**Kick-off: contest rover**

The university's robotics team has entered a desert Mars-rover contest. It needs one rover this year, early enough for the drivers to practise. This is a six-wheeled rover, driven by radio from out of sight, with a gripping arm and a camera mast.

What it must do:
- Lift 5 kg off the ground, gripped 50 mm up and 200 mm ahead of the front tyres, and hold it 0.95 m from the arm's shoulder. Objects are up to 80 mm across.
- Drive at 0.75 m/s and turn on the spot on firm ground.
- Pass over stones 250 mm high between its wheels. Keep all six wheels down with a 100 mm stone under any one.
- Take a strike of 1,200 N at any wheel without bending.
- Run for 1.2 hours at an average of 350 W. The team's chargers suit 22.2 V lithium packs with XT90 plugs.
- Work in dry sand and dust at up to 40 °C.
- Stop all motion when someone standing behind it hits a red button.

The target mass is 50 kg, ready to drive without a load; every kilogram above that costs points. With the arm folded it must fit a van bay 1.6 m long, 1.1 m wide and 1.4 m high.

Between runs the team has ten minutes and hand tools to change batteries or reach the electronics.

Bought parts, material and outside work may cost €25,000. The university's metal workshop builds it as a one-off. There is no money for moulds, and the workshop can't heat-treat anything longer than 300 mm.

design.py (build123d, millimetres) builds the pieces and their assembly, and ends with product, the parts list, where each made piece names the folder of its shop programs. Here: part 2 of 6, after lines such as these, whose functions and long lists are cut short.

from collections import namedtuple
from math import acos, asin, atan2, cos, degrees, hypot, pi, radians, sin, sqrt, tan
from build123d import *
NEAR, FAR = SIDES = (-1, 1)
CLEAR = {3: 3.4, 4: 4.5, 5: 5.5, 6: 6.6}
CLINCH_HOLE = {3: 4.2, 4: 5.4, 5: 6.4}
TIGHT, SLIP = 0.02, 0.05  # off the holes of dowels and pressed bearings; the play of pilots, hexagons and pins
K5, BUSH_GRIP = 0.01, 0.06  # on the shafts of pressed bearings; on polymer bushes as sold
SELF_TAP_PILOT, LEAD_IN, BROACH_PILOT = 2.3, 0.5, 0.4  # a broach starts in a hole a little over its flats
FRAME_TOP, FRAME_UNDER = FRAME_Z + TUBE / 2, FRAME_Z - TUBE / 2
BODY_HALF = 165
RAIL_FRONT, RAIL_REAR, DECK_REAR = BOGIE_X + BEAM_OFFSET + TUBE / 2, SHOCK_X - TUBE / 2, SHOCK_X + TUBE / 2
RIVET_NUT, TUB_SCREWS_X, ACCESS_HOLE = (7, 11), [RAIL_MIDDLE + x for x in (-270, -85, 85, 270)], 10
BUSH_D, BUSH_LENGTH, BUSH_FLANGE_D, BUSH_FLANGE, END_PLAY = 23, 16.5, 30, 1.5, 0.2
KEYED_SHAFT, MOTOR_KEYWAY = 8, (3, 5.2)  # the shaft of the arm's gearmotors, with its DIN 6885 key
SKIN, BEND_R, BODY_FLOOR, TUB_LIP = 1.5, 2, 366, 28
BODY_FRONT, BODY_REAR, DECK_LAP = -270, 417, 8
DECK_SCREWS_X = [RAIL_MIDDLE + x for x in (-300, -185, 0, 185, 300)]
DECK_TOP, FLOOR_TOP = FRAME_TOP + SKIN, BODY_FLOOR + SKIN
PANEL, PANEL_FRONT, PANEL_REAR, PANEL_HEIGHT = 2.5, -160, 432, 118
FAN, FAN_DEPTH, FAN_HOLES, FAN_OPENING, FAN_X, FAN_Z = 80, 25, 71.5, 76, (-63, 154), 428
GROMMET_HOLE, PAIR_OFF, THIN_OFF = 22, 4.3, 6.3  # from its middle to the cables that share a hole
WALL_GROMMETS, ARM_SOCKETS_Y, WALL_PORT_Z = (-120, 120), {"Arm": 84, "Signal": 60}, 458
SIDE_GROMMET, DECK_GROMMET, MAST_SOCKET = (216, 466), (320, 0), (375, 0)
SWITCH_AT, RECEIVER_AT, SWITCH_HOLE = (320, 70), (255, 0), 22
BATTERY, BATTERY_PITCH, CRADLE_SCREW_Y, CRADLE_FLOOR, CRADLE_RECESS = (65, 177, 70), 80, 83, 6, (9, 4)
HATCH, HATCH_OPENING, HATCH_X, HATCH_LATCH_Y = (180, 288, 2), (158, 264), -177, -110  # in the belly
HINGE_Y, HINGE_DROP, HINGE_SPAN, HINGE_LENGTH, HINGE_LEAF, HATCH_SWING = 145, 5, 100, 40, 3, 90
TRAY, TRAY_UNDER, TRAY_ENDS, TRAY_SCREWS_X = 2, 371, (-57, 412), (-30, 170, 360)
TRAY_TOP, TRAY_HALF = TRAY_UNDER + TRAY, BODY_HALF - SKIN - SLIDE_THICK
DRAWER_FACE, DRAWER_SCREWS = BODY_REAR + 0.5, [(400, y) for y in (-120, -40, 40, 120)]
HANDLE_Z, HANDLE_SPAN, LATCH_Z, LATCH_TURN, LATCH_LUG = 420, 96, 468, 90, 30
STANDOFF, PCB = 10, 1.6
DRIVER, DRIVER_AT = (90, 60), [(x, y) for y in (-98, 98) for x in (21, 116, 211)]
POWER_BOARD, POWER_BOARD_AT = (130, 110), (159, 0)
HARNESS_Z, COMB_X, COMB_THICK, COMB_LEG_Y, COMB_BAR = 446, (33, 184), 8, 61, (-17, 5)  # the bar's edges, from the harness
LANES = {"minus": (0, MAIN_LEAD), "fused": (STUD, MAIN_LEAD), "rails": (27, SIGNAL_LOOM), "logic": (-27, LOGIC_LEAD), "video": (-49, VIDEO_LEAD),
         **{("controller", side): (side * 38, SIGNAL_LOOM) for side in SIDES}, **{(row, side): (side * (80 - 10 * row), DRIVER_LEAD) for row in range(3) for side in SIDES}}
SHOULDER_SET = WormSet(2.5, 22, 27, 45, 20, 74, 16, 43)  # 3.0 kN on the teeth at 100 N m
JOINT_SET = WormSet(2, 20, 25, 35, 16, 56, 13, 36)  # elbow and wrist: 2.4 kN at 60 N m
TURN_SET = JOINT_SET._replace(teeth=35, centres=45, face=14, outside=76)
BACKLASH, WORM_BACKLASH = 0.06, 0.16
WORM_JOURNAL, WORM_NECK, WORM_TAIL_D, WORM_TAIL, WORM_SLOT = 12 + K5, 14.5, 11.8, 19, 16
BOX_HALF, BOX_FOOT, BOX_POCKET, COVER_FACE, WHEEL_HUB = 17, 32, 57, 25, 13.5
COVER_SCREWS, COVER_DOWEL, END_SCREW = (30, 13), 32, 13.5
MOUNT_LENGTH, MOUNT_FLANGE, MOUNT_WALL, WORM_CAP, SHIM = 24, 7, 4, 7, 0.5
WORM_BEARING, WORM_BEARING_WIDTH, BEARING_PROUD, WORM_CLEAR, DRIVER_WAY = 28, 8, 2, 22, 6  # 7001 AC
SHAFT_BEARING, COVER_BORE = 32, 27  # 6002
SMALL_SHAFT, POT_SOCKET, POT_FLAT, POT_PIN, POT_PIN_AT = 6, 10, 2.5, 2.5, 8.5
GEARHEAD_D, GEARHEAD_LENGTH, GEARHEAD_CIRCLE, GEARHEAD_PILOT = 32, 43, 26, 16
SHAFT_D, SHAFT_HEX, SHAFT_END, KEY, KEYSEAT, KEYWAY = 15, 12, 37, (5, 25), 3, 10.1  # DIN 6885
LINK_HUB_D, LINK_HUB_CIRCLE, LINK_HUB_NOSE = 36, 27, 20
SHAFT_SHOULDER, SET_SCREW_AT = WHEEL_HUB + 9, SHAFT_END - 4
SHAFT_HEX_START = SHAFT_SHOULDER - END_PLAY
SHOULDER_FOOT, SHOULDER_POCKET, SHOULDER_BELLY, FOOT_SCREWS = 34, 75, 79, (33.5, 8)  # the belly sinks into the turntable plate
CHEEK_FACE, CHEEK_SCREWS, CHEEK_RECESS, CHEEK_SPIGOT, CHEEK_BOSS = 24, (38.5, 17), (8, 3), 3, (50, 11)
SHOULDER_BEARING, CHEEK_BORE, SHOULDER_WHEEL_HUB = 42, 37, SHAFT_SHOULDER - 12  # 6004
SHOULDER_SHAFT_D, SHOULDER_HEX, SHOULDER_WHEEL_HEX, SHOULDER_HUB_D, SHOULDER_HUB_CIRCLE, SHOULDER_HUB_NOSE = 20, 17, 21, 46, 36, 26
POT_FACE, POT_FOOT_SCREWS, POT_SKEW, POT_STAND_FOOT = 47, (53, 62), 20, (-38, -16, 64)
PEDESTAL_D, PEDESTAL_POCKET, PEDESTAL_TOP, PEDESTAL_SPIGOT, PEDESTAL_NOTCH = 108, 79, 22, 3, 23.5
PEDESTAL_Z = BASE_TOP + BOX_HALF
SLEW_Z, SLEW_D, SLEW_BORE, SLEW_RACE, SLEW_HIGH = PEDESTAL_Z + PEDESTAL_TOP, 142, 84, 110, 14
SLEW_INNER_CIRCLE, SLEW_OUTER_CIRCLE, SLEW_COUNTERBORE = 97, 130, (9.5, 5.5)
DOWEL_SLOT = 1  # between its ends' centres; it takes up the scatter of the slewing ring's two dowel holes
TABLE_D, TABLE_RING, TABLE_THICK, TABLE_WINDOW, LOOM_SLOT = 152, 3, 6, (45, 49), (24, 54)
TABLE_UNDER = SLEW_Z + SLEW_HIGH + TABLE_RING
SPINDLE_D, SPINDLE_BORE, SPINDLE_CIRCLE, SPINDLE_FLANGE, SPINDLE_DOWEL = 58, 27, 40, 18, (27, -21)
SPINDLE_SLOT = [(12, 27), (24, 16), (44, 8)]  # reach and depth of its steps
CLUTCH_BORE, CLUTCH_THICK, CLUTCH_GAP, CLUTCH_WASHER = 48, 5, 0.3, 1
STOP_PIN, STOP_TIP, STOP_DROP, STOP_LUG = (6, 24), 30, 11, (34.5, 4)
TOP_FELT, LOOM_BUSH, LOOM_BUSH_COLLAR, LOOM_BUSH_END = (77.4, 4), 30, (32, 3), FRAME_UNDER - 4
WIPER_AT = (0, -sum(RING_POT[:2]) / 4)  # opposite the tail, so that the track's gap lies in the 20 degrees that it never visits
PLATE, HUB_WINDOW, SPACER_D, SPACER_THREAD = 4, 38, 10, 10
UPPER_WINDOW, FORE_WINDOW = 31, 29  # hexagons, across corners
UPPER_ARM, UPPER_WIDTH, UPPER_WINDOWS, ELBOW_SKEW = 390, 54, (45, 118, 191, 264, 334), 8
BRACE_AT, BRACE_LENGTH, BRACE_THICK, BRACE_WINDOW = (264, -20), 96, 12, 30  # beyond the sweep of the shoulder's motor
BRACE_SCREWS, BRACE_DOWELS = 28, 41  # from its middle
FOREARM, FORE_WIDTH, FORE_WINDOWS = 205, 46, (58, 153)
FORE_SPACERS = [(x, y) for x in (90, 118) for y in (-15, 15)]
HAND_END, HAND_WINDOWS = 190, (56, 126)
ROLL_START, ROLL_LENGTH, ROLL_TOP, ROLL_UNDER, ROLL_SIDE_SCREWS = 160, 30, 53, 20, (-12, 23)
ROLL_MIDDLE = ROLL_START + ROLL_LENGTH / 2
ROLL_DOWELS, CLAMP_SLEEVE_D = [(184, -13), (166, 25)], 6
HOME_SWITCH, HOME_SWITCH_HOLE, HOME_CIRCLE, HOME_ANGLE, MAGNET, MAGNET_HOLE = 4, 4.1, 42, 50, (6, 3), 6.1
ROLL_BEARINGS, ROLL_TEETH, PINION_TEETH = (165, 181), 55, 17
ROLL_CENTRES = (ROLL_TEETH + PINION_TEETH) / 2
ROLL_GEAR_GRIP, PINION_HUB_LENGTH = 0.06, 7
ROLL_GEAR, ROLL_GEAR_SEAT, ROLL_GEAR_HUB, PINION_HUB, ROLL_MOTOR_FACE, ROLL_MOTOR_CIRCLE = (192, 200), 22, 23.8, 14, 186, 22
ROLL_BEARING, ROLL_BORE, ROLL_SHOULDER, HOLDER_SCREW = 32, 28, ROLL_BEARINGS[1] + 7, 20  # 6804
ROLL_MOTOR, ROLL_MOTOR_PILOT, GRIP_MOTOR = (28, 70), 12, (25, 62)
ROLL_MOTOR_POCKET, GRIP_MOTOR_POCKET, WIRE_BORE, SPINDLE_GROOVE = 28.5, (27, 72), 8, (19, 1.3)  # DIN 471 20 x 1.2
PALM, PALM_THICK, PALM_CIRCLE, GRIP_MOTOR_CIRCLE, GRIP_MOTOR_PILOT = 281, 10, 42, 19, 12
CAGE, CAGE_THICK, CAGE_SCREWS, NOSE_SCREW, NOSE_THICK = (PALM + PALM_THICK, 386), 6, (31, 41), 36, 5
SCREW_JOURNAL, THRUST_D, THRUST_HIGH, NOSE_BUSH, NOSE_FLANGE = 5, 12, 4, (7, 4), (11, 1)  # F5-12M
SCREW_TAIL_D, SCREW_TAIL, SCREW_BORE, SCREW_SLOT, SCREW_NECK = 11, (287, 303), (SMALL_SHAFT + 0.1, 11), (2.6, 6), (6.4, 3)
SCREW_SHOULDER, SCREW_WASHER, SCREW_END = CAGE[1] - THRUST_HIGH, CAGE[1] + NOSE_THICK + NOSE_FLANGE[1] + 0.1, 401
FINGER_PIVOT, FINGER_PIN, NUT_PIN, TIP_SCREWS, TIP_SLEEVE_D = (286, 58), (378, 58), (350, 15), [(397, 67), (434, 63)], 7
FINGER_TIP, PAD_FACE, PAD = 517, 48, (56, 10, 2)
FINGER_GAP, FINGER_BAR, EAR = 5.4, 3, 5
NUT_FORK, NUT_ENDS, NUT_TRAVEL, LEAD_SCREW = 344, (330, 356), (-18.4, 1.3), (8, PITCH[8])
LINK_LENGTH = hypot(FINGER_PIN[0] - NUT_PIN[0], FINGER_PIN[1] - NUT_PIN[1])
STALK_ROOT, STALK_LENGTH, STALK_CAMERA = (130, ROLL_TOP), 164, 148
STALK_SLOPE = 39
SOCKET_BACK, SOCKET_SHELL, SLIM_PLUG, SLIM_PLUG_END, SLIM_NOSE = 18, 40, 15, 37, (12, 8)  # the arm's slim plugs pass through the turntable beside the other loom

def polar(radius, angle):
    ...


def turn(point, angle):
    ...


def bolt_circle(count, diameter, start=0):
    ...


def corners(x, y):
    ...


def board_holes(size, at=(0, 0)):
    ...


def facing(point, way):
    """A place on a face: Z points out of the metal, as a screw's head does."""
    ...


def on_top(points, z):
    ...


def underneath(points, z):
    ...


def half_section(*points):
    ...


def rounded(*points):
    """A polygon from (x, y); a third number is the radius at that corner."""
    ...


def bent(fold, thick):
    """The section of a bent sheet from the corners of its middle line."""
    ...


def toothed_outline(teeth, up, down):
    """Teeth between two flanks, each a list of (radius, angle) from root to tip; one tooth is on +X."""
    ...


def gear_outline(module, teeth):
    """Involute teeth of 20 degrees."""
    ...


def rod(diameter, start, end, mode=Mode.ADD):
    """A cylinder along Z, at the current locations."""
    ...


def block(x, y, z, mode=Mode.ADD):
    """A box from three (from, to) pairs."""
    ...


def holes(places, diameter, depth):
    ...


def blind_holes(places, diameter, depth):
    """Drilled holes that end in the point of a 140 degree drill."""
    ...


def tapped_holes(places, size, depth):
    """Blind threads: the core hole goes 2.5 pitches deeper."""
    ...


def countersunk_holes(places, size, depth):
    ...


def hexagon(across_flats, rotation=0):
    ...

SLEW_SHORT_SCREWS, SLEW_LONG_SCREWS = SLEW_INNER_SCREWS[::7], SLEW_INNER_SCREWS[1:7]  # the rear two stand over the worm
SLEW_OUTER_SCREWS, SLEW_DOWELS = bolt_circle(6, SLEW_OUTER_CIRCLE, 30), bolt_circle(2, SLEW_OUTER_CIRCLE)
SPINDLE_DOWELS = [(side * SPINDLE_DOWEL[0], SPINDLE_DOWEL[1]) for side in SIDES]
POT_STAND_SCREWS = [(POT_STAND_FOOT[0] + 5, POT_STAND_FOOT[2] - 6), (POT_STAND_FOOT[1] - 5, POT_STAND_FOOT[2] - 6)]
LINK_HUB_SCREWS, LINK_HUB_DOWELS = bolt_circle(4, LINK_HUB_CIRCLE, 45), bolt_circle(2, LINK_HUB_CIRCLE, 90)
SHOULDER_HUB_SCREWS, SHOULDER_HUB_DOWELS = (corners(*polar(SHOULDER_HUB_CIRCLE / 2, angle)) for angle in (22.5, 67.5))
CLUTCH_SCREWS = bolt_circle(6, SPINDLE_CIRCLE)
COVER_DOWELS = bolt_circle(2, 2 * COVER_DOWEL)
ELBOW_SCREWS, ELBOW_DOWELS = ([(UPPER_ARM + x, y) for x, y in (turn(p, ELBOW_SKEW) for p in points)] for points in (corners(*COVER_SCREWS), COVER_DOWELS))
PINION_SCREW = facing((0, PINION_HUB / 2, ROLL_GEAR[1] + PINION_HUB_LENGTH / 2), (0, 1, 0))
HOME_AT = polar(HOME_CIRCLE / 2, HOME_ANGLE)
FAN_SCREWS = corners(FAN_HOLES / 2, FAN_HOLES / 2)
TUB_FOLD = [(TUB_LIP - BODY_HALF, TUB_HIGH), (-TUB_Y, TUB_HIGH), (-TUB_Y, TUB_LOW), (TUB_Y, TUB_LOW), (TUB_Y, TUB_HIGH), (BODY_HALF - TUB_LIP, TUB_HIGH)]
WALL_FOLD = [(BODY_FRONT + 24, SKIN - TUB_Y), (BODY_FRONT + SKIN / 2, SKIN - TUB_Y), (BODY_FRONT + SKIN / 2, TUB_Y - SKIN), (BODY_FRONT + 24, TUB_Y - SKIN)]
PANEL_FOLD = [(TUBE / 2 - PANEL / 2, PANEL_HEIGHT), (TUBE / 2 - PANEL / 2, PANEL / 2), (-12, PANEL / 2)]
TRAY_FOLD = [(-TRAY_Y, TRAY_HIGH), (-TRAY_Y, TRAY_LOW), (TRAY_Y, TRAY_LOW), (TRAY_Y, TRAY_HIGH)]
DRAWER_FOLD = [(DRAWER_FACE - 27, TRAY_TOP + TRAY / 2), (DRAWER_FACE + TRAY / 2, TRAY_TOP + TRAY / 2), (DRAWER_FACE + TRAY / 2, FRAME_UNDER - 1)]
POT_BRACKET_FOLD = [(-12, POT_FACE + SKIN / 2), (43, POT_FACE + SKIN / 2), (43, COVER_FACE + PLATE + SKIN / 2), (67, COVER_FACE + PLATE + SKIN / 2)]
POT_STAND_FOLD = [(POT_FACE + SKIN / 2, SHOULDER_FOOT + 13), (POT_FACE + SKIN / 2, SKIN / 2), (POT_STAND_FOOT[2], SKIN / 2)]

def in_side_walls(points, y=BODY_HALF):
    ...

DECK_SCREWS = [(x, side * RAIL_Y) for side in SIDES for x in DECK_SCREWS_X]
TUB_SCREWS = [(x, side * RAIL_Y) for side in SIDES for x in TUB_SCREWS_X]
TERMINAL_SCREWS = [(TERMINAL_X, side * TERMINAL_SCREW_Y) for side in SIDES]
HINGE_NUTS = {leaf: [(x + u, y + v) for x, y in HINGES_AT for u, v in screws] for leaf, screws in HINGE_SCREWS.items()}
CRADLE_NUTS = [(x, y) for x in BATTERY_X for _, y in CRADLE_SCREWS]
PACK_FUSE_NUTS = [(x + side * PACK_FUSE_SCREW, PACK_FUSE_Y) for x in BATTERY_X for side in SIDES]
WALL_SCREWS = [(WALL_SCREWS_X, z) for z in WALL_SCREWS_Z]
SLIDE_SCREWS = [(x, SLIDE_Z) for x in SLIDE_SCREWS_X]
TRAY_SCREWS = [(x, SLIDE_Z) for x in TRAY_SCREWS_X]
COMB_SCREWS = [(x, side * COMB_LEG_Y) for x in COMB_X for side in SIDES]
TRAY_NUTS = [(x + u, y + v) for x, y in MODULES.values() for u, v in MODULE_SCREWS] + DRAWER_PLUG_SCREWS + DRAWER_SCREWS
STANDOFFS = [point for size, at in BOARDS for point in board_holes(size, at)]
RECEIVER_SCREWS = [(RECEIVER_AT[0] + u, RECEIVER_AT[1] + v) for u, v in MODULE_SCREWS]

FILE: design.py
def make_tub():
    with BuildPart() as tub:
        extrude(Plane.YZ.offset(BODY_FRONT) * bent(TUB_FOLD, SKIN), amount=BODY_REAR - BODY_FRONT, dir=(1, 0, 0))
        holes(in_side_walls([(x, FAN_Z) for x in FAN_X]), FAN_OPENING, SKIN)
        holes(in_side_walls([(x + u, FAN_Z + v) for x in FAN_X for u, v in FAN_SCREWS]), CLEAR[4], SKIN)
        holes(in_side_walls(WALL_SCREWS + SLIDE_SCREWS), CLEAR[4], SKIN)
        holes(in_side_walls([SIDE_GROMMET]), GROMMET_HOLE, SKIN)
        holes(on_top(TUB_SCREWS, FRAME_UNDER), CLINCH_HOLE[5], SKIN)
        holes(on_top(TERMINAL_SCREWS + HINGE_NUTS["fixed"], FLOOR_TOP), CLINCH_HOLE[4], SKIN)
        with BuildSketch(Plane.XY.offset(BODY_FLOOR)):
            with Locations((HATCH_X, 0)):
                RectangleRounded(*HATCH_OPENING, 8)
        extrude(amount=SKIN, mode=Mode.SUBTRACT)
    return tub.part


def make_battery_hatch():
    """Carries both packs and their fuses, and swings down out of the belly; its origin is on the tub's underside."""
    with BuildPart() as hatch:
        with BuildSketch():
            with Locations((HATCH_X, HINGE_Y - HINGE_DROP - HATCH[1] / 2)):
                RectangleRounded(*HATCH[:2], 10)
        extrude(amount=-HATCH[2])
        holes(on_top(CRADLE_NUTS + PACK_FUSE_NUTS + HINGE_NUTS["moving"], 0), CLINCH_HOLE[4], HATCH[2])
        holes([Pos(HATCH_X, HATCH_LATCH_Y)], SWITCH_HOLE + 0.3, HATCH[2])
    return hatch.part


def make_front_wall():
    """Between its flanges it reaches down to the floor, and up to the tub's lips and the front beam."""
    face, flat, low, high = (BODY_FRONT, BODY_FRONT + SKIN), BODY_HALF - 2 * SKIN - BEND_R - 1, FLOOR_TOP + BEND_R, FRAME_UNDER - SKIN - BEND_R
    with BuildPart() as wall:
        extrude(Plane.XY.offset(low) * bent(WALL_FOLD, SKIN), amount=high - low, dir=(0, 0, 1))
        block(face, (-flat, flat), (FLOOR_TOP, FRAME_UNDER - SKIN))
        block(face, (TUB_LIP + 0.3 - BODY_HALF, BODY_HALF - TUB_LIP - 0.3), (high, FRAME_UNDER))
        holes(in_side_walls(WALL_SCREWS, BODY_HALF - SKIN), CLINCH_HOLE[4], SKIN)
        holes([facing((BODY_FRONT, y, WALL_PORT_Z), (-1, 0, 0)) for y in WALL_GROMMETS], GROMMET_HOLE, SKIN)
        holes([facing((BODY_FRONT, side * y, WALL_PORT_Z), (-1, 0, 0)) for y in ARM_SOCKETS_Y.values() for side in SIDES], SLIM_PLUG + 0.3, SKIN)
    return wall.part


def make_deck():
    """It lies on the frame all round, and laps the front beam."""
    front = RAIL_FRONT - DECK_LAP
    with BuildPart() as deck:
        with BuildSketch():
            with Locations(((front + DECK_REAR) / 2, 0)):
                RectangleRounded(DECK_REAR - front, 2 * BODY_HALF, 3)
        extrude(amount=SKIN)
        holes(on_top(DECK_SCREWS, SKIN), CLEAR[5], SKIN)
        holes(on_top([MAST_SOCKET, SWITCH_AT], SKIN), SWITCH_HOLE + 0.3, SKIN)
        holes(on_top([DECK_GROMMET], SKIN), GROMMET_HOLE, SKIN)
        holes(on_top(RECEIVER_SCREWS, SKIN), CLINCH_HOLE[4], SKIN)
    return deck.part


def side_panel(side):
    """Stands on the deck by a foot that points inward; its origin is over the rail."""
    with BuildPart() as panel:
        extrude(Plane.YZ.offset(PANEL_FRONT) * bent(PANEL_FOLD, PANEL), amount=PANEL_REAR - PANEL_FRONT, dir=(1, 0, 0))
        holes(on_top([(x, 0) for x in DECK_SCREWS_X if x > PANEL_FRONT], PANEL), CLEAR[5], PANEL)
        if side == NEAR:
            mirror(about=Plane.XZ, mode=Mode.REPLACE)
    return panel.part


def make_left_panel():
    return side_panel(NEAR)


def make_right_panel():
    return side_panel(FAR)


def make_battery_cradle():
    """A rim round the pack, and a tunnel for its strap; X runs across the rover."""
    width, length, _ = BATTERY
    with BuildPart() as cradle:
        with BuildSketch():
            RectangleRounded(length + 7, width + 7, 4)
        extrude(amount=20)
        block((-length / 2 - 0.5, length / 2 + 0.5), (-width / 2 - 0.5, width / 2 + 0.5), (CRADLE_FLOOR, 20), Mode.SUBTRACT)
        with Locations((-48, 0, 0), (48, 0, 0)):
            block((-28, 28), (-21, 21), (0, CRADLE_FLOOR), Mode.SUBTRACT)
        block((-11, 11), (-width, width), (0, 2), Mode.SUBTRACT)
        for side in SIDES:
            block((-11, 11), sorted((side * width / 2, side * width)), (0, 20), Mode.SUBTRACT)
        holes(on_top(bolt_circle(2, 2 * CRADLE_SCREW_Y), CRADLE_FLOOR), CLEAR[4], CRADLE_FLOOR)
        holes(on_top(bolt_circle(2, 2 * CRADLE_SCREW_Y), CRADLE_FLOOR), *CRADLE_RECESS)
    return cradle.part


def make_drawer_tray():
    with BuildPart() as tray:
        extrude(Plane.YZ.offset(TRAY_ENDS[0]) * bent(TRAY_FOLD, TRAY), amount=TRAY_ENDS[1] - TRAY_ENDS[0], dir=(1, 0, 0))
        holes(in_side_walls(TRAY_SCREWS, TRAY_HALF), CLEAR[3], TRAY)
        holes(on_top(STANDOFFS, TRAY_TOP), CLINCH_HOLE[3], TRAY)
        holes(on_top(TRAY_NUTS, TRAY_TOP), CLINCH_HOLE[4], TRAY)
        holes(on_top(COMB_SCREWS, TRAY_TOP), CLEAR[3], TRAY)
    return tray.part


def make_cable_comb():
    """A bridge over the drawer's boards: each cable of the harness is pressed into a seat of its own. X runs across the rover and Y upward."""
    level, half = HARNESS_Z - TRAY_TOP, max(y for y, _ in LANES.values()) + COMB_THICK
    (under, top), inner, outer = (level + edge for edge in COMB_BAR), COMB_LEG_Y - COMB_THICK / 2, COMB_LEG_Y + COMB_THICK / 2
    side = [(half, top, 2), (half, under, 4), (outer, under, 4), (outer, 0), (inner, 0), (inner, under, 6)]
    with BuildPart() as comb:
        with BuildSketch():
            add(rounded(*side, *((-x, *rest) for x, *rest in side[::-1])))
            for y, diameter in LANES.values():
                with Locations((y, level)):
                    Circle(diameter / 2 + 0.1, mode=Mode.SUBTRACT)
                    Rectangle(0.8 * diameter, COMB_THICK, align=(Align.CENTER, Align.MIN), mode=Mode.SUBTRACT)
        extrude(amount=COMB_THICK / 2, both=True)
        holes([facing((way * COMB_LEG_Y, 0, 0), (0, -1, 0)) for way in SIDES], SELF_TAP_PILOT, 10)
    return comb.part


def make_drawer_front():
    half, face = BODY_HALF - 1, DRAWER_FACE + TRAY
    with BuildPart() as front:
        extrude(Plane.XZ.offset(half) * bent(DRAWER_FOLD, TRAY), amount=2 * half, dir=(0, 1, 0))
        for side in SIDES:
            block((DRAWER_FOLD[0][0], face), sorted((side * (TRAY_HALF - 6), side * half)), (TRAY_TOP, TRAY_TOP + 9), Mode.SUBTRACT)
        holes(on_top(DRAWER_SCREWS, TRAY_TOP + TRAY), CLEAR[4], TRAY)
        holes([facing((face, side * HANDLE_SPAN / 2, HANDLE_Z), (1, 0, 0)) for side in SIDES], CLEAR[4], TRAY)
        holes([facing((face, 0, LATCH_Z), (1, 0, 0))], SWITCH_HOLE + 0.3, TRAY)
    return front.part


def circuit_board(size):
    with BuildPart() as board:
        Box(*size, PCB, align=(Align.CENTER, Align.CENTER, Align.MIN))
        holes(on_top(board_holes(size), PCB), 3.2, PCB)
    return board.part


def make_driver_board():
    return circuit_board(DRIVER)


def make_power_board():
    return circuit_board(POWER_BOARD)


# ---------------------------------------------------------------- worm drives: Z is the output axis, the worm lies along X above it


def worm_bore(gears):
    """One bore for both angular contact bearings, and the screws of cap and motor mount."""
    holes([facing((gears.end, gears.centres, 0), (1, 0, 0))], WORM_BEARING, 2 * gears.end)
    tapped_holes([facing((way * gears.end, gears.centres + y, z), (way, 0, 0)) for way in SIDES for y, z in corners(END_SCREW, END_SCREW)], 3, 6)


def box_outline(gears, foot):
    top = gears.centres + BOX_HALF
    return rounded((-gears.end, -foot), (gears.end, -foot), (gears.end, top), (-gears.end, top))


def make_worm_housing():
    """Elbow and wrist; dowels through the covers take its torque into the link's plates."""
    with BuildPart() as housing:
        extrude(box_outline(JOINT_SET, BOX_FOOT), amount=BOX_HALF, both=True)
        holes([Pos(0, 0, BOX_HALF)], BOX_POCKET, 2 * BOX_HALF)
        worm_bore(JOINT_SET)
        tapped_holes(on_top(corners(*COVER_SCREWS), BOX_HALF) + underneath(corners(*COVER_SCREWS), -BOX_HALF), 4, 12)
        holes(on_top(COVER_DOWELS, BOX_HALF), 4 - TIGHT, 2 * BOX_HALF)
    return housing.part


def bearing_seat(outside, start, bore, face):
    seat = outside - TIGHT
    revolve(half_section((0, start), (seat + 2 * LEAD_IN, start), (seat, start + LEAD_IN), (seat, SHAFT_SHOULDER), (bore, SHAFT_SHOULDER), (bore, face), (0, face)),
            Axis.Z, mode=Mode.SUBTRACT)


def make_gearbox_cover():
    """Its spigot centres it in the housing and holds a 6002 bearing."""
    with BuildPart() as cover:
        extrude(Pos(0, 0, BOX_HALF) * box_outline(JOINT_SET, BOX_FOOT), amount=COVER_FACE - BOX_HALF)
        revolve(half_section((0, WHEEL_HUB), (BOX_POCKET - SLIP, WHEEL_HUB, LEAD_IN), (BOX_POCKET - SLIP, BOX_HALF), (0, BOX_HALF)), Axis.Z)
        bearing_seat(SHAFT_BEARING, WHEEL_HUB, COVER_BORE, COVER_FACE)
        holes(on_top(corners(*COVER_SCREWS), COVER_FACE), CLEAR[4], COVER_FACE - BOX_HALF)
        holes(on_top(COVER_DOWELS, COVER_FACE), 4 + TIGHT, COVER_FACE - BOX_HALF)
    return cover.part


def shoulder_outline():
    with BuildSketch() as outline:
        add(box_outline(SHOULDER_SET, SHOULDER_FOOT))
        Circle(SHOULDER_BELLY / 2)
        fillet(outline.vertices().filter_by(lambda v: abs(v.X) < SHOULDER_BELLY / 2), 9)
    return outline.sketch


def make_shoulder_housing():
    with BuildPart() as housing:
        extrude(shoulder_outline(), amount=BOX_HALF, both=True)
        holes([Pos(0, 0, BOX_HALF)], SHOULDER_POCKET, 2 * BOX_HALF)
        worm_bore(SHOULDER_SET)
        tapped_holes(on_top(corners(*CHEEK_SCREWS), BOX_HALF) + underneath(corners(*CHEEK_SCREWS), -BOX_HALF), 4, 12)
        tapped_holes([facing((x, -SHOULDER_FOOT, z), (0, -1, 0)) for x, z in corners(*FOOT_SCREWS)], 5, 8)
    return housing.part


def make_shoulder_cheek():
    """Its spigot centres it in the housing and its boss holds a 6004 bearing; the screws are sunk, so that the upper arm swings past."""
    (boss, start), spigot, step = CHEEK_BOSS, SHOULDER_POCKET - SLIP, BOX_HALF - CHEEK_SPIGOT
    with BuildPart() as cheek:
        extrude(Pos(0, 0, BOX_HALF) * shoulder_outline(), amount=CHEEK_FACE - BOX_HALF)
        revolve(half_section((0, start), (boss, start), (boss, step), (spigot, step, LEAD_IN), (spigot, BOX_HALF), (0, BOX_HALF)), Axis.Z)
        bearing_seat(SHOULDER_BEARING, start, CHEEK_BORE, CHEEK_FACE)
        holes(on_top(corners(*CHEEK_SCREWS), CHEEK_FACE), CLEAR[4], CHEEK_FACE - BOX_HALF)
        holes(on_top(corners(*CHEEK_SCREWS), CHEEK_FACE), *CHEEK_RECESS)
    return cheek.part


PITCH_SHAFT = [(0, -SHAFT_END), (SHAFT_D, -SHAFT_END, 1.5), (SHAFT_D, SHAFT_END, 1.5), (0, SHAFT_END)]
SHOULDER_COLLAR = (25, SHOULDER_WHEEL_HUB - END_PLAY)
SHOULDER_SHAFT = [(d, way * z, *edge) for way in SIDES for d, z, *edge in
                  [SHOULDER_COLLAR, (SHOULDER_SHAFT_D, SHOULDER_COLLAR[1]), (SHOULDER_SHAFT_D, SHAFT_END, 1.5), (0, SHAFT_END)][::way]]


def worm_gap(gears, diameter):
    """Half the width of the worm's groove."""
    return pi * gears.module / 4 + (diameter - gears.worm_d) / 2 * tan(radians(20))


def worm(gears):
    """Right-handed, along Z. The gearmotor's keyed shaft slides in its slotted tail, and so takes no thrust."""
    lead, tip, root = pi * gears.module, gears.worm_d + 2 * gears.module, gears.worm_d - 2.5 * gears.module
    seat_end = gears.end + BEARING_PROUD
    shoulder, tail, over = seat_end - WORM_BEARING_WIDTH, seat_end + WORM_TAIL, tip + 1
    half = [(tip, gears.thread), (WORM_NECK, gears.thread), (WORM_NECK, shoulder), (WORM_JOURNAL, shoulder)]
    with BuildPart() as screw:
        revolve(half_section((0, -seat_end), (WORM_JOURNAL, -seat_end, LEAD_IN), *((d, -z) for d, z in half[::-1]), *half,
                             (WORM_JOURNAL, seat_end), (WORM_TAIL_D, seat_end + 1), (WORM_TAIL_D, tail, LEAD_IN), (0, tail)), Axis.Z)
        groove = half_section((root, -worm_gap(gears, root)), (over, -worm_gap(gears, over)), (over, worm_gap(gears, over)), (root, worm_gap(gears, root)))
        one_turn = Solid.sweep(groove, Edge.make_helix(lead, lead, gears.worm_d / 2), is_frenet=True)
        for k in range(-3, 3):
            add(one_turn.moved(Pos(0, 0, k * lead)), mode=Mode.SUBTRACT)
        blind_holes([Pos(0, 0, tail)], KEYED_SHAFT, WORM_TAIL)
        with BuildSketch(Plane.YZ):
            with Locations((0, tail)):
                SlotCenterToCenter(2 * WORM_SLOT, MOTOR_KEYWAY[0], rotation=90)
        extrude(amount=WORM_TAIL_D, mode=Mode.SUBTRACT)
    return screw.part


def throated_teeth(gears):
    """A wheel that wraps round its worm: in each plane the flanks are what the thread leaves as it rolls past."""
    rolling, throat, hob = gears.module * gears.teeth / 2, gears.worm_d / 2 - gears.module, gears.worm_d / 2 + 1.25 * gears.module

    def flank(radius, z, way):
        limits = []
        for angle in range(-40, 41):
            x, y = polar(radius, angle)
            reach = hypot(gears.centres - x, z)
            wall = way * (worm_gap(gears, 2 * reach) - WORM_BACKLASH / 2) + gears.module / 2 * atan2(z, gears.centres - x)
            if reach < hob + 0.01:
                limits.append(way * (angle - degrees((y - wall) / rolling)))
        return way * min(limits)

    def section(z):
        root, tip = gears.centres - sqrt(hob**2 - z**2), min(gears.outside / 2, gears.centres - sqrt(max(throat**2 - z**2, 0)))
        flanks = ([(r, flank(max(r, root + gears.module / 2), z, way)) for r in (root + k * (tip - root) / 4 for k in range(5))] for way in SIDES)
        return Pos(0, 0, z) * toothed_outline(gears.teeth, *flanks)

    return Solid.make_loft([section(k * gears.face / 6).outer_wire() for k in range(-3, 4)], ruled=True)


def make_joint_wheel():
    """Its hub lies between the inner rings of the two bearings, and has two keyways."""
    hub = [(SHAFT_D, WHEEL_HUB, LEAD_IN), (20, WHEEL_HUB), (20, WHEEL_HUB - 1), (28, WHEEL_HUB - 1, LEAD_IN)]
    with BuildPart() as wheel:
        add(throated_teeth(JOINT_SET))
        holes([Pos(0, 0, WHEEL_HUB)], 24, 2 * WHEEL_HUB)
        revolve(half_section(*hub, *((d, -z, *edge) for d, z, *edge in hub[::-1])), Axis.Z)
        block((-KEYWAY, KEYWAY), (-KEY[0] / 2, KEY[0] / 2), (-WHEEL_HUB, WHEEL_HUB), Mode.SUBTRACT)
    return wheel.part


def make_shoulder_wheel():
    """Its hub lies between the inner rings of the two bearings, on the shaft's hexagon."""
    with BuildPart() as wheel:
        add(throated_teeth(SHOULDER_SET))
        rod(27, -SHOULDER_WHEEL_HUB, SHOULDER_WHEEL_HUB)
        extrude(hexagon(SHOULDER_WHEEL_HEX, 30), amount=SHOULDER_WHEEL_HUB, both=True, mode=Mode.SUBTRACT)
    return wheel.part


def mill_hexagon(across_flats, start, end):
    chips = Face(Wire.make_circle(across_flats), [hexagon(across_flats - SLIP, 30).outer_wire()])
    extrude(Pos(0, 0, start) * chips, amount=end - start, dir=(0, 0, 1), mode=Mode.SUBTRACT)


def shaft_ends(across_flats):
    """Hexagons drive the hubs; the potentiometer's 6 mm shaft slides into one end, under a set screw."""
    mill_hexagon(across_flats, SHAFT_HEX_START, SHAFT_END)
    mill_hexagon(across_flats, -SHAFT_END, -SHAFT_HEX_START)
    blind_holes([Pos(0, 0, SHAFT_END)], SMALL_SHAFT, POT_SOCKET)
    holes([facing((across_flats / 2, 0, SET_SCREW_AT), (1, 0, 0))], 3, across_flats / 2)


def make_pitch_shaft():
    with BuildPart() as shaft:
        revolve(half_section(*PITCH_SHAFT), Axis.Z)
        shaft_ends(SHAFT_HEX)
        with BuildSketch(Plane.YZ.offset(SHAFT_D / 2 - KEYSEAT), Plane.YZ.offset(-SHAFT_D / 2)):
            SlotOverall(KEY[1], KEY[0], rotation=90)
        extrude(amount=KEYSEAT, mode=Mode.SUBTRACT)
    return shaft.part


def make_shoulder_shaft():
    with BuildPart() as shaft:
        revolve(half_section(*SHOULDER_SHAFT), Axis.Z)
        shaft_ends(SHOULDER_HEX)
        mill_hexagon(SHOULDER_WHEEL_HEX, -SHOULDER_COLLAR[1], SHOULDER_COLLAR[1])
    return shaft.part

def link_hub(diameter, nose, across_flats, *patterns):
    """patterns lists (places, diameter) of the holes for screws and dowels; the dowels carry the torque. Opposite its own set screw, a hole leads to the potentiometer's."""
    flange, pilot = COVER_FACE + PLATE, across_flats + BROACH_PILOT
    with BuildPart() as hub:
        revolve(half_section((pilot, SHAFT_SHOULDER), (nose - SLIP, SHAFT_SHOULDER, LEAD_IN), (nose - SLIP, flange), (diameter, flange, LEAD_IN),
                             (diameter, SHAFT_END, LEAD_IN), (pilot, SHAFT_END)), Axis.Z)
        extrude(Pos(0, 0, SHAFT_SHOULDER) * hexagon(across_flats, 30), amount=SHAFT_END - SHAFT_SHOULDER, mode=Mode.SUBTRACT)
        for places, hole in patterns:
            holes(on_top(places, SHAFT_END), hole, SHAFT_END - flange)
        for side, hole in zip(SIDES, (4, CLEAR[3])):
            holes([facing((side * diameter / 2, 0, SET_SCREW_AT), (side, 0, 0))], hole, diameter / 2)
    return hub.part


def make_shoulder_hub():
    return link_hub(SHOULDER_HUB_D, SHOULDER_HUB_NOSE, SHOULDER_HEX, (SHOULDER_HUB_SCREWS, CLEAR[4]), (SHOULDER_HUB_DOWELS, 4 - TIGHT))


def make_forearm_hub():
    return link_hub(LINK_HUB_D, LINK_HUB_NOSE, SHAFT_HEX, (LINK_HUB_SCREWS, 4), (LINK_HUB_DOWELS, 5 - TIGHT))


def make_worm_cap():
    """Centred by the bearing, which stands 2 mm out of the housing, it takes the worm's thrust through the shims that set the end play."""
    with BuildPart() as cap:
        Box(2 * BOX_HALF, 2 * BOX_HALF, WORM_CAP, align=(Align.CENTER, Align.CENTER, Align.MIN))
        holes(underneath([(0, 0)], 0), WORM_BEARING + SLIP, BEARING_PROUD + SHIM)
        holes(underneath([(0, 0)], 0), WORM_CLEAR, BEARING_PROUD + 1)
        holes(on_top(corners(END_SCREW, END_SCREW), WORM_CAP), CLEAR[3], WORM_CAP)
    return cap.part


def make_motor_mount():
    """Between housing and gearmotor; it takes the worm's thrust the other way."""
    with BuildPart() as mount:
        Box(2 * BOX_HALF, 2 * BOX_HALF, MOUNT_FLANGE, align=(Align.CENTER, Align.CENTER, Align.MIN))
        with BuildSketch():
            Rectangle(2 * BOX_HALF, 2 * BOX_HALF)
            Rectangle(GEARHEAD_D, GEARHEAD_D, rotation=45, mode=Mode.INTERSECT)
        extrude(amount=MOUNT_LENGTH)
        holes(underneath([(0, 0)], 0), WORM_BEARING + SLIP, BEARING_PROUD)
        holes(underneath([(0, 0)], 0), WORM_CLEAR, MOUNT_LENGTH - MOUNT_WALL)
        holes(underneath(bolt_circle(4, GEARHEAD_CIRCLE), 0), DRIVER_WAY, MOUNT_LENGTH - MOUNT_WALL)
        holes([Pos(0, 0, MOUNT_LENGTH)], GEARHEAD_PILOT + 2 * SLIP, MOUNT_WALL)
        holes(on_top(bolt_circle(4, GEARHEAD_CIRCLE), MOUNT_LENGTH), CLEAR[3], MOUNT_WALL)
        holes(on_top(corners(END_SCREW, END_SCREW), MOUNT_FLANGE), CLEAR[3], MOUNT_FLANGE)
    return mount.part


def make_pot_bracket():
    with BuildPart() as bracket:
        extrude(Plane.XZ.offset(9) * bent(POT_BRACKET_FOLD, SKIN), amount=18, dir=(0, 1, 0))
        holes([Pos(0, 0, POT_FACE + SKIN)], 10.2, SKIN)
        holes([Pos(POT_PIN_AT, 0, POT_FACE + SKIN)], POT_PIN + 0.3, SKIN)
        holes(on_top([(x, 0) for x in POT_FOOT_SCREWS], COVER_FACE + PLATE + SKIN), CLEAR[3], SKIN)
    return bracket.part


def make_pot_stand():
    """Its foot stands beside the looms."""
    (left, right, _), high = POT_STAND_FOOT, POT_STAND_FOLD[0][1]
    with BuildPart() as stand:
        extrude(Plane.YZ.offset(left) * bent(POT_STAND_FOLD, SKIN), amount=11 - left, dir=(1, 0, 0))
        outline = rounded((left, 0), (right, 0), (right, 16, 3), (11, SHOULDER_FOOT - 11, 6), (11, high, 6), (-11, high, 6), (left, 18, 6))
        extrude(Plane.XZ * outline, amount=TABLE_D, dir=(0, 1, 0), mode=Mode.INTERSECT)
        holes([facing((0, POT_FACE + SKIN, SHOULDER_FOOT), (0, 1, 0))], 10.2, SKIN)
        holes([facing((0, POT_FACE + SKIN, SHOULDER_FOOT + POT_PIN_AT), (0, 1, 0))], POT_PIN + 0.3, SKIN)
        holes(on_top(POT_STAND_SCREWS, SKIN), CLEAR[3], SKIN)
    return stand.part


# ---------------------------------------------------------------- turntable


def make_pedestal():
    """The turntable's worm housing, with Z downward and the worm along X; its spigot centres the slewing ring."""
    end, back, spigot = TURN_SET.end, TURN_SET.centres + BOX_HALF, SLEW_BORE - SLIP
    with BuildPart() as pedestal:
        with BuildSketch(Plane.XY.offset(-PEDESTAL_TOP)):
            Circle(PEDESTAL_D / 2)
            for side in SIDES:
                add(rounded((side * end, PEDESTAL_NOTCH, 4.5), (side * 70, PEDESTAL_NOTCH), (side * 70, 70), (side * end, 70)), mode=Mode.SUBTRACT)
            add(rounded((-end, 34), (end, 34), (end, back), (-end, back)))
        extrude(amount=PEDESTAL_TOP + BOX_HALF)
        revolve(half_section((0, -PEDESTAL_TOP), (spigot, -PEDESTAL_TOP), (spigot, -PEDESTAL_TOP - PEDESTAL_SPIGOT, LEAD_IN), (0, -PEDESTAL_TOP - PEDESTAL_SPIGOT)), Axis.Z)
        rod(PEDESTAL_POCKET, -PEDESTAL_TOP - PEDESTAL_SPIGOT, BOX_HALF, Mode.SUBTRACT)
        worm_bore(TURN_SET)
        holes(on_top([turn(p, 90) for p in SLEW_LONG_SCREWS], BOX_HALF), CLEAR[5], PEDESTAL_TOP + BOX_HALF)
        holes(underneath([turn(p, 90) for p in SLEW_SHORT_SCREWS], -PEDESTAL_TOP), 5, PEDESTAL_TOP)
        holes([facing((0, -PEDESTAL_D / 2, STOP_DROP), (0, -1, 0))], STOP_PIN[0] - TIGHT, PEDESTAL_D / 2)
    return pedestal.part


def make_turntable_wheel():
    """It has no key: squeezed between spindle and clutch ring, it slips before a knock on the arm breaks its teeth."""
    with BuildPart() as wheel:
        add(throated_teeth(TURN_SET))
        holes([Pos(0, 0, TURN_SET.face / 2)], CLUTCH_BORE, TURN_SET.face)
    return wheel.part


def make_clutch_ring():
    """Six screws on conical washers, at 2.4 kN each, set the greased clutch (friction 0.08) to 60 N m. Its lug meets the stop pin just past each end of the range."""
    tip, width = STOP_LUG
    with BuildPart() as ring:
        with BuildSketch():
            Circle(SPINDLE_D / 2)
            Rectangle(tip, width, align=(Align.MIN, Align.CENTER))
            Circle((LOOM_BUSH + 0.3) / 2, mode=Mode.SUBTRACT)
        extrude(amount=CLUTCH_THICK)
        holes(on_top(CLUTCH_SCREWS, CLUTCH_THICK), CLEAR[4], CLUTCH_THICK)
        holes(on_top([WIPER_AT], CLUTCH_THICK), 4, CLUTCH_THICK)
    return ring.part


def make_loom_bush():
    """Hangs by its collar between spindle and clutch ring, and leads the looms through the arm's base and past the front beams. Its origin is on the ring's top."""
    (collar, high), end = LOOM_BUSH_COLLAR, LOOM_BUSH_END - PEDESTAL_Z + TURN_SET.face / 2
    with BuildPart() as bush:
        revolve(half_section((SPINDLE_BORE, end, 0.8), (LOOM_BUSH, end, 0.3), (LOOM_BUSH, 0), (collar - 0.2, 0), (collar - 0.2, high), (SPINDLE_BORE, high)), Axis.Z)
    return bush.part


def make_turntable_spindle():
    """Hangs under the turntable on two dowels, clear of the pedestal, and its flange shuts the gear's pocket on a felt ring. The looms rise through it and leave by the stepped slot."""
    shoulder, felt = PEDESTAL_Z + TURN_SET.face / 2 - TABLE_UNDER, SLEW_Z + PEDESTAL_SPIGOT + TOP_FELT[1] - TABLE_UNDER
    end, pilot, skirt, rim = shoulder - TURN_SET.face + CLUTCH_GAP, CLUTCH_BORE - SLIP, TOP_FELT[0] + 0.2, SLEW_BORE - 1
    recess, deep = LOOM_BUSH_COLLAR
    with BuildPart() as spindle:
        revolve(half_section((SPINDLE_BORE, end + deep), (recess, end + deep), (recess, end, LEAD_IN),
                             (pilot, end, LEAD_IN), (pilot, shoulder), (SPINDLE_D, shoulder), (SPINDLE_D, -SPINDLE_FLANGE),
                             (skirt, -SPINDLE_FLANGE, 1), (skirt, felt), (rim, felt), (rim, 0, LEAD_IN), (SPINDLE_BORE, 0, 1)), Axis.Z)
        for reach, depth in SPINDLE_SLOT:
            with BuildSketch():
                SlotCenterPoint((0, reach / 2), (0, reach), LOOM_SLOT[0])
            extrude(amount=-depth, mode=Mode.SUBTRACT)
        holes(on_top(corners(*FOOT_SCREWS), 0), CLEAR[5], SPINDLE_FLANGE)
        holes(on_top(SPINDLE_DOWELS, 0), 5 - TIGHT, SPINDLE_FLANGE)
        tapped_holes(underneath(CLUTCH_SCREWS, end), 4, 11)
    return spindle.part


def make_turntable_ring():
    """Lifts the turntable clear of the fixed ring; its lug marks the rear."""
    with BuildPart() as ring:
        with BuildSketch():
            Circle(TABLE_D / 2)
            with Locations((TABLE_D / 2, 0)):
                RectangleRounded(30, 30, 6)
            Circle(SLEW_RACE / 2 + 2, mode=Mode.SUBTRACT)
        extrude(amount=TABLE_RING)
        holes(on_top(SLEW_OUTER_SCREWS + SLEW_DOWELS, TABLE_RING), CLEAR[6], TABLE_RING)
    return ring.part


def make_turntable_plate():
    """Two pairs of dowels keep the spindle on the slewing ring's axis: the ring's stand in a hole and a slot, and the spindle's holes are reamed through the plate.
    Its access hole is turned over each of the pedestal's screws to lift the arm off."""
    with BuildPart() as table:
        with BuildSketch():
            Circle(TABLE_D / 2)
            RectangleRounded(*TABLE_WINDOW, 1, mode=Mode.SUBTRACT)
            with Locations((0, LOOM_SLOT[1] / 2)):
                RectangleRounded(*LOOM_SLOT, 5, mode=Mode.SUBTRACT)
            with Locations(SLEW_DOWELS[0]):
                SlotCenterToCenter(DOWEL_SLOT, 5 + TIGHT, mode=Mode.SUBTRACT)
        extrude(amount=TABLE_THICK)
        holes(on_top(SLEW_OUTER_SCREWS, TABLE_THICK), CLEAR[6], TABLE_THICK)
        holes(on_top(SLEW_DOWELS[1:] + SPINDLE_DOWELS, TABLE_THICK), 5 + TIGHT, TABLE_THICK)
        holes(on_top(corners(*FOOT_SCREWS), TABLE_THICK), CLEAR[5], TABLE_THICK)
        holes(on_top(POT_STAND_SCREWS, TABLE_THICK), 3, TABLE_THICK)
        holes(on_top([(0, -SLEW_INNER_CIRCLE / 2)], TABLE_THICK), ACCESS_HOLE, TABLE_THICK)
    return table.part


# ---------------------------------------------------------------- arm links


def hex_windows(places, across_corners):
    with BuildSketch() as windows:
        with Locations(*((x, 0) for x in places)):
            RegularPolygon(across_corners / 2, 6)
        fillet(windows.vertices(), 2)
    return windows.sketch


def along_brace(reach):
    return [(BRACE_AT[0] + side * reach, BRACE_AT[1]) for side in SIDES]


def make_upper_arm_plate():
    half = UPPER_WIDTH / 2
    with BuildPart() as plate:
        with BuildSketch():
            Circle(half)
            add(rounded((0, -half), (UPPER_ARM + 38, -half, 12), (UPPER_ARM + 38, half, 8), (0, half)))
        extrude(amount=PLATE)
        extrude(hex_windows(UPPER_WINDOWS, UPPER_WINDOW), amount=PLATE, mode=Mode.SUBTRACT)
        holes([Pos(0, 0, PLATE)], SHOULDER_HUB_NOSE + 0.2, PLATE)
        holes([Pos(UPPER_ARM, 0, PLATE)], HUB_WINDOW, PLATE)
        holes(on_top(SHOULDER_HUB_SCREWS, PLATE), 4, PLATE)
        holes(on_top(ELBOW_SCREWS + along_brace(BRACE_SCREWS), PLATE), CLEAR[4], PLATE)
        holes(on_top(SHOULDER_HUB_DOWELS + ELBOW_DOWELS + along_brace(BRACE_DOWELS), PLATE), 4 + TIGHT, PLATE)
        holes(on_top([(UPPER_ARM + x, y) for x, y in (polar(r, 180 + POT_SKEW) for r in POT_FOOT_SCREWS)], PLATE), 3, PLATE)
    return plate.part


def make_upper_arm_brace():
    """Dowelled between the plates, it keeps them from shearing past each other under the turntable's torque. X runs along the arm and Y across it."""
    edges = lambda reach: [facing((x, y, BRACE_THICK / 2), (0, y, 0)) for x, y in corners(reach, COVER_FACE)]
    with BuildPart() as brace:
        with BuildSketch():
            RectangleRounded(BRACE_LENGTH, 2 * COVER_FACE, 2)
            Circle(BRACE_WINDOW / 2, mode=Mode.SUBTRACT)
        extrude(amount=BRACE_THICK)
        tapped_holes(edges(BRACE_SCREWS), 4, SPACER_THREAD)
        blind_holes(edges(BRACE_DOWELS), 4 - TIGHT, SPACER_THREAD)
    return brace.part


def make_forearm_plate():
    half = FORE_WIDTH / 2
    with BuildPart() as plate:
        extrude(rounded((-24, -half, 14), (FOREARM + 25, -half, 3), (FOREARM + 25, half, 14), (-24, half, 14)), amount=PLATE)
        extrude(hex_windows(FORE_WINDOWS, FORE_WINDOW), amount=PLATE, mode=Mode.SUBTRACT)
        holes(on_top([(0, 0), (FOREARM, 0)], PLATE), 7, PLATE)
        holes(on_top([(x + u, v) for x in (0, FOREARM) for u, v in LINK_HUB_SCREWS] + FORE_SPACERS, PLATE), CLEAR[4], PLATE)
        holes(on_top([(x + u, v) for x in (0, FOREARM) for u, v in LINK_HUB_DOWELS], PLATE), 5 + TIGHT, PLATE)
    return plate.part


def make_hand_plate():
    with BuildPart() as plate:
        extrude(rounded((-38, -22, 8), (60, -22, 30), (75, -30, 30), (HAND_END, -30, 12), (HAND_END, 32, 4), (-10, 32, 20), (-38, 20, 8)), amount=PLATE)
        extrude(hex_windows(HAND_WINDOWS, UPPER_WINDOW), amount=PLATE, mode=Mode.SUBTRACT)
        holes([Pos(0, 0, PLATE)], HUB_WINDOW, PLATE)
        holes(on_top(corners(*COVER_SCREWS) + [(ROLL_MIDDLE, y) for y in ROLL_SIDE_SCREWS], PLATE), CLEAR[4], PLATE)
        holes(on_top(COVER_DOWELS + ROLL_DOWELS, PLATE), 4 + TIGHT, PLATE)
        holes(on_top([polar(r, POT_SKEW) for r in POT_FOOT_SCREWS], PLATE), 3, PLATE)
    return plate.part


FORE_SPACER = [(0, -SHAFT_END), (SPACER_D, -SHAFT_END, LEAD_IN), (SPACER_D, SHAFT_END, LEAD_IN), (0, SHAFT_END)]


def make_forearm_spacer():
    with BuildPart() as spacer:
        revolve(half_section(*FORE_SPACER), Axis.Z)
        tapped_holes([Pos(0, 0, SHAFT_END), *underneath([(0, 0)], -SHAFT_END)], 4, SPACER_THREAD)
    return spacer.part


# ---------------------------------------------------------------- roll drive: Z runs along the hand, X is its top


def make_roll_housing():
    """Both 6804 bearings, the roll motor and the home switch go in from the rear; two dowels a side carry the gripper's moment."""
    end = ROLL_START + ROLL_LENGTH
    with BuildPart() as housing:
        extrude(Pos(0, 0, ROLL_START) * rounded((-ROLL_UNDER, -COVER_FACE), (38, -COVER_FACE), (ROLL_TOP, -12), (ROLL_TOP, 12), (38, COVER_FACE), (-ROLL_UNDER, COVER_FACE)), amount=ROLL_LENGTH)
        holes(underneath([(0, 0)], ROLL_START), ROLL_BEARING, ROLL_SHOULDER - ROLL_START)
        holes([Pos(0, 0, end)], ROLL_BORE, ROLL_LENGTH)
        holes(underneath([(ROLL_CENTRES, 0)], ROLL_START), ROLL_MOTOR_POCKET, ROLL_MOTOR_FACE - ROLL_START)
        holes([Pos(ROLL_CENTRES, 0, end)], ROLL_MOTOR_PILOT + 2 * SLIP, ROLL_LENGTH)
        countersunk_holes(on_top([(ROLL_CENTRES, side * ROLL_MOTOR_CIRCLE / 2) for side in SIDES], end), 3, end - ROLL_MOTOR_FACE)
        tapped_holes([facing((x, side * COVER_FACE, ROLL_MIDDLE), (0, side, 0)) for side in SIDES for x in ROLL_SIDE_SCREWS], 4, 10)
        blind_holes([facing((y, side * COVER_FACE, x), (0, side, 0)) for side in SIDES for x, y in ROLL_DOWELS], 4 - TIGHT, 7)
        holes(on_top([HOME_AT], end), HOME_SWITCH_HOLE, ROLL_LENGTH)
        tapped_holes(underneath([(0, side * HOLDER_SCREW) for side in SIDES], ROLL_START), 3, 8)
    return housing.part


def make_bearing_spacer():
    with BuildPart() as spacer:
        revolve(half_section((28, ROLL_BEARINGS[0] + 7), (31.9, ROLL_BEARINGS[0] + 7, 0.3), (31.9, ROLL_BEARINGS[1], 0.3), (28, ROLL_BEARINGS[1])), Axis.Z)
    return spacer.part


def make_slip_ring_holder():
    """Its spigot keeps the bearings in; its sleeve takes a 22 mm capsule slip ring."""
    with BuildPart() as holder:
        with BuildSketch(Plane.XY.offset(ROLL_START - 4)):
            Circle(ROLL_BEARING / 2)
            SlotCenterToCenter(2 * HOLDER_SCREW, 9, rotation=90)
        extrude(amount=4)
        revolve(half_section((28, ROLL_START), (31.7, ROLL_START), (31.7, ROLL_BEARINGS[0]), (28, ROLL_BEARINGS[0])), Axis.Z)
        rod(27, ROLL_START - 14, ROLL_START - 4)
        rod(22.2, ROLL_START - 14, ROLL_START, Mode.SUBTRACT)
        holes(on_top([(0, side * HOLDER_SCREW) for side in SIDES], ROLL_START), CLEAR[3], 4)
    return holder.part


def make_roll_spindle():
    """Hollow for the grip motor and its wires; a DIN 471 circlip holds it in its bearings."""
    start, groove, seat = ROLL_BEARINGS[0] - 3.5, ROLL_BEARINGS[0] - SPINDLE_GROOVE[1], ROLL_GEAR[0] - LEAD_IN
    neck, journal, gear, (pocket, depth) = SPINDLE_GROOVE[0], 20 + K5, ROLL_GEAR_SEAT + ROLL_GEAR_GRIP, GRIP_MOTOR_POCKET
    with BuildPart() as spindle:
        revolve(half_section((WIRE_BORE, start), (journal, start, LEAD_IN), (journal, groove), (neck, groove), (neck, ROLL_BEARINGS[0]), (journal, ROLL_BEARINGS[0]),
                             (journal, seat), (gear, seat, LEAD_IN), (gear, ROLL_GEAR[1]), (34, ROLL_GEAR[1], LEAD_IN), (34, PALM - 7), (52, PALM - 7, LEAD_IN),
                             (52, PALM, LEAD_IN), (pocket, PALM, LEAD_IN), (pocket, PALM - depth), (WIRE_BORE, PALM - depth)), Axis.Z)
        holes(on_top(bolt_circle(3, PALM_CIRCLE), PALM), CLEAR[4], 7)
    return spindle.part


def make_roll_gear():
    with BuildPart() as gear:
        extrude(Pos(0, 0, ROLL_GEAR[0]) * gear_outline(1, ROLL_TEETH), amount=ROLL_GEAR[1] - ROLL_GEAR[0], dir=(0, 0, 1))
        rod(ROLL_GEAR_HUB, ROLL_SHOULDER, ROLL_GEAR[0])
        rod(ROLL_GEAR_SEAT, ROLL_SHOULDER, ROLL_GEAR[1], Mode.SUBTRACT)
        blind_holes(underneath([HOME_AT], ROLL_GEAR[0]), MAGNET_HOLE, MAGNET[1])
    return gear.part


def make_roll_pinion():
    """The gearmotor's key drives it, with 41 MPa on its flank at the peak; the set screw only keeps its place."""
    (key, key_top), end = MOTOR_KEYWAY, ROLL_GEAR[1] + PINION_HUB_LENGTH
    with BuildPart() as pinion:
        extrude(Pos(0, 0, ROLL_GEAR[0]) * gear_outline(1, PINION_TEETH), amount=ROLL_GEAR[1] - ROLL_GEAR[0], dir=(0, 0, 1))
        rod(PINION_HUB, ROLL_GEAR[1], end)
        rod(KEYED_SHAFT, ROLL_GEAR[0], end, Mode.SUBTRACT)
        block((0, key_top), (-key / 2, key / 2), (ROLL_GEAR[0], end), Mode.SUBTRACT)
        holes([PINION_SCREW], 3, PINION_HUB / 2)
    return pinion.part


# ---------------------------------------------------------------- gripper


def make_palm():
    """Three ears for the fingers, and between them three arms for the cage plates."""
    radius = FINGER_PIVOT[1]
    with BuildPart() as palm:
        with BuildSketch(Plane.XY.offset(PALM)) as outline:
            Circle(26)
            with PolarLocations(0, 3):
                add(rounded((0, -7), (radius - 14, -7), (radius - 9, -EAR / 2), (radius + 6, -EAR / 2), (radius + 6, EAR / 2), (radius - 9, EAR / 2), (radius - 14, 7), (0, 7)))
            with PolarLocations(0, 3, start_angle=60):
                Rectangle(47, 10, align=(Align.MIN, Align.CENTER))
            fillet(outline.vertices().filter_by(lambda v: hypot(v.X, v.Y) < 26.1), 4.5)
        extrude(amount=PALM_THICK)
        holes([Pos(0, 0, CAGE[0])], GRIP_MOTOR_PILOT + 2 * SLIP, PALM_THICK)
        holes(on_top(bolt_circle(3, PALM_CIRCLE), CAGE[0]), 4, PALM_THICK)
        holes(on_top(bolt_circle(2, GRIP_MOTOR_CIRCLE, 90) + [p for r in CAGE_SCREWS for p in bolt_circle(3, 2 * r, 60)], CAGE[0]), CLEAR[3], PALM_THICK)
        holes([Rot(0, 0, angle) * facing((radius, EAR / 2, FINGER_PIVOT[0]), (0, 1, 0)) for angle in (0, 120, 240)], 4 + SLIP, EAR)
    return palm.part


def lead_screw_outline():
    (start, end), (neck, relief), size, journal = SCREW_TAIL, SCREW_NECK, LEAD_SCREW[0], SCREW_JOURNAL - 0.04
    return [(0, start), (SCREW_TAIL_D, start, LEAD_IN), (SCREW_TAIL_D, end, LEAD_IN), (neck, end), (neck, end + relief), (size, end + relief),
            (size, SCREW_SHOULDER, 0.3), (journal, SCREW_SHOULDER), (journal, SCREW_END, LEAD_IN), (0, SCREW_END)]


def make_lead_screw():
    """Only the nose plate holds it lengthwise, between the thrust bearing and a locknut that sets the play. The gearmotor's cross pin is free to slide in its slotted tail."""
    start, (width, depth) = SCREW_TAIL[0], SCREW_SLOT
    with BuildPart() as screw:
        revolve(half_section(*lead_screw_outline()), Axis.Z)
        blind_holes(underneath([(0, 0)], start), *SCREW_BORE)
        block((-SCREW_TAIL_D, SCREW_TAIL_D), (-width / 2, width / 2), (start, start + depth), Mode.SUBTRACT)
    return screw.part


def make_grip_nut():
    """Three forks for the links, on an M8 lead screw."""
    radius, half = NUT_PIN[1], FINGER_GAP / 2
    with BuildPart() as nut:
        with BuildSketch(Plane.XY.offset(NUT_FORK)) as forks:
            with PolarLocations(0, 3):
                Rectangle(radius + 5, FINGER_GAP + 6, align=(Align.MIN, Align.CENTER))
            fillet(forks.vertices().sort_by_distance((0, 0, 0))[:3], 5)
            with PolarLocations(radius + 3, 3):
                SlotOverall(22, 2 * half, mode=Mode.SUBTRACT)
        extrude(amount=NUT_ENDS[1] - NUT_FORK)
        rod(14, NUT_ENDS[0], NUT_FORK)
        rod(LEAD_SCREW[0], *NUT_ENDS, Mode.SUBTRACT)
        holes([Rot(0, 0, angle) * facing((radius, half + 3, NUT_PIN[0]), (0, 1, 0)) for angle in (0, 120, 240)], 4 - TIGHT, FINGER_GAP + 6)
    return nut.part


def make_nose_plate():
    """Takes the lead screw's thrust while the fingers grip."""
    with BuildPart() as nose:
        with BuildSketch():
            Circle(11)
            with PolarLocations(NOSE_SCREW / 2 + 2, 3, start_angle=60):
                SlotCenterToCenter(NOSE_SCREW + 4, 11)
        extrude(amount=NOSE_THICK)
        holes([Pos(0, 0, NOSE_THICK)], NOSE_BUSH[0], NOSE_THICK)
        holes(on_top(bolt_circle(3, 2 * NOSE_SCREW, 60), NOSE_THICK), CLEAR[3], NOSE_THICK)
    return nose.part


def make_cage_plate():
    """X runs along the hand and Y outward, as on the finger's pieces."""
    with BuildPart() as plate:
        with BuildSketch(Plane.XY.offset(-CAGE_THICK / 2)):
            add(rounded((CAGE[0], 24, 2), (CAGE[1], 24, 6), (CAGE[1], 47, 6), (CAGE[0], 47, 2)))
            with Locations(((CAGE[0] + CAGE[1]) / 2, 35.5)):
                RectangleRounded(64, 11, 4, mode=Mode.SUBTRACT)
        extrude(amount=CAGE_THICK)
        tapped_holes([facing((CAGE[0], r, 0), (-1, 0, 0)) for r in CAGE_SCREWS] + [facing((CAGE[1], NOSE_SCREW, 0), (1, 0, 0))], 3, 8)
    return plate.part


def make_finger_bar():
    with BuildPart() as bar:
        extrude(rounded((279, 51, 6), (360, 56, 40), (378, 50, 14), (398, 60, 20), (441, 55, 5), (441, 70, 6), (413, 75, 30), (279, 65, 6)), amount=FINGER_BAR)
        holes(on_top([FINGER_PIVOT, FINGER_PIN], FINGER_BAR), 4 - TIGHT, FINGER_BAR)
        holes(on_top(TIP_SCREWS, FINGER_BAR), CLEAR[3], FINGER_BAR)
    return bar.part


def make_finger_link():
    with BuildPart() as link:
        with BuildSketch():
            with Locations((LINK_LENGTH / 2, 0)):
                SlotCenterToCenter(LINK_LENGTH, 10)
        extrude(amount=EAR)
        holes(on_top([(0, 0), (LINK_LENGTH, 0)], EAR), 4 + SLIP, EAR)
    return link.part


def make_fingertip():
    """A nylon blade with a shallow relief in each side, which gives under the grip; its tang lies between the two bars, on two sleeves."""
    face, half = PAD_FACE + PAD[2], PAD[1] / 2
    with BuildPart() as tip:
        outline = rounded((390, 60.5, 5), (410, 60, 20), (424, 54, 10), (437, 36, 4), (455, face, 12), (FINGER_TIP, face), (FINGER_TIP, face + 5, 3), (424, 76, 20), (390, 73.5, 5))
        extrude(outline, amount=half, both=True)
        for side in SIDES:
            with BuildSketch(Plane.XY.offset(side * FINGER_GAP / 2)):
                add(rounded((385, 53), (442.5, 53, 4), (442.5, 80), (385, 80)))
            extrude(amount=side * PAD[1], mode=Mode.SUBTRACT)
            with BuildSketch(Plane.XY.offset(side * half)):
                add(rounded((446, face + 4, 1), (500, face + 4, 1), (446, 67, 1)))
            extrude(amount=-side * 0.8, mode=Mode.SUBTRACT)
        holes(on_top(TIP_SCREWS, FINGER_GAP / 2), TIP_SLEEVE_D + 0.2, FINGER_GAP)
    return tip.part


def make_tip_sleeve():
    """Clamped between the bars, it spreads the screw's load in the nylon."""
    return sleeve(CLEAR[3], TIP_SLEEVE_D, -FINGER_GAP / 2, FINGER_GAP / 2)


def make_finger_pad():
    with BuildPart() as pad:
        Box(*PAD, align=(Align.MAX, Align.CENTER, Align.MIN))
    return pad.part


def along_stalk(distance, off=0):
    u, v = turn((distance, off), STALK_SLOPE)
    return STALK_ROOT[0] + u, STALK_ROOT[1] + v
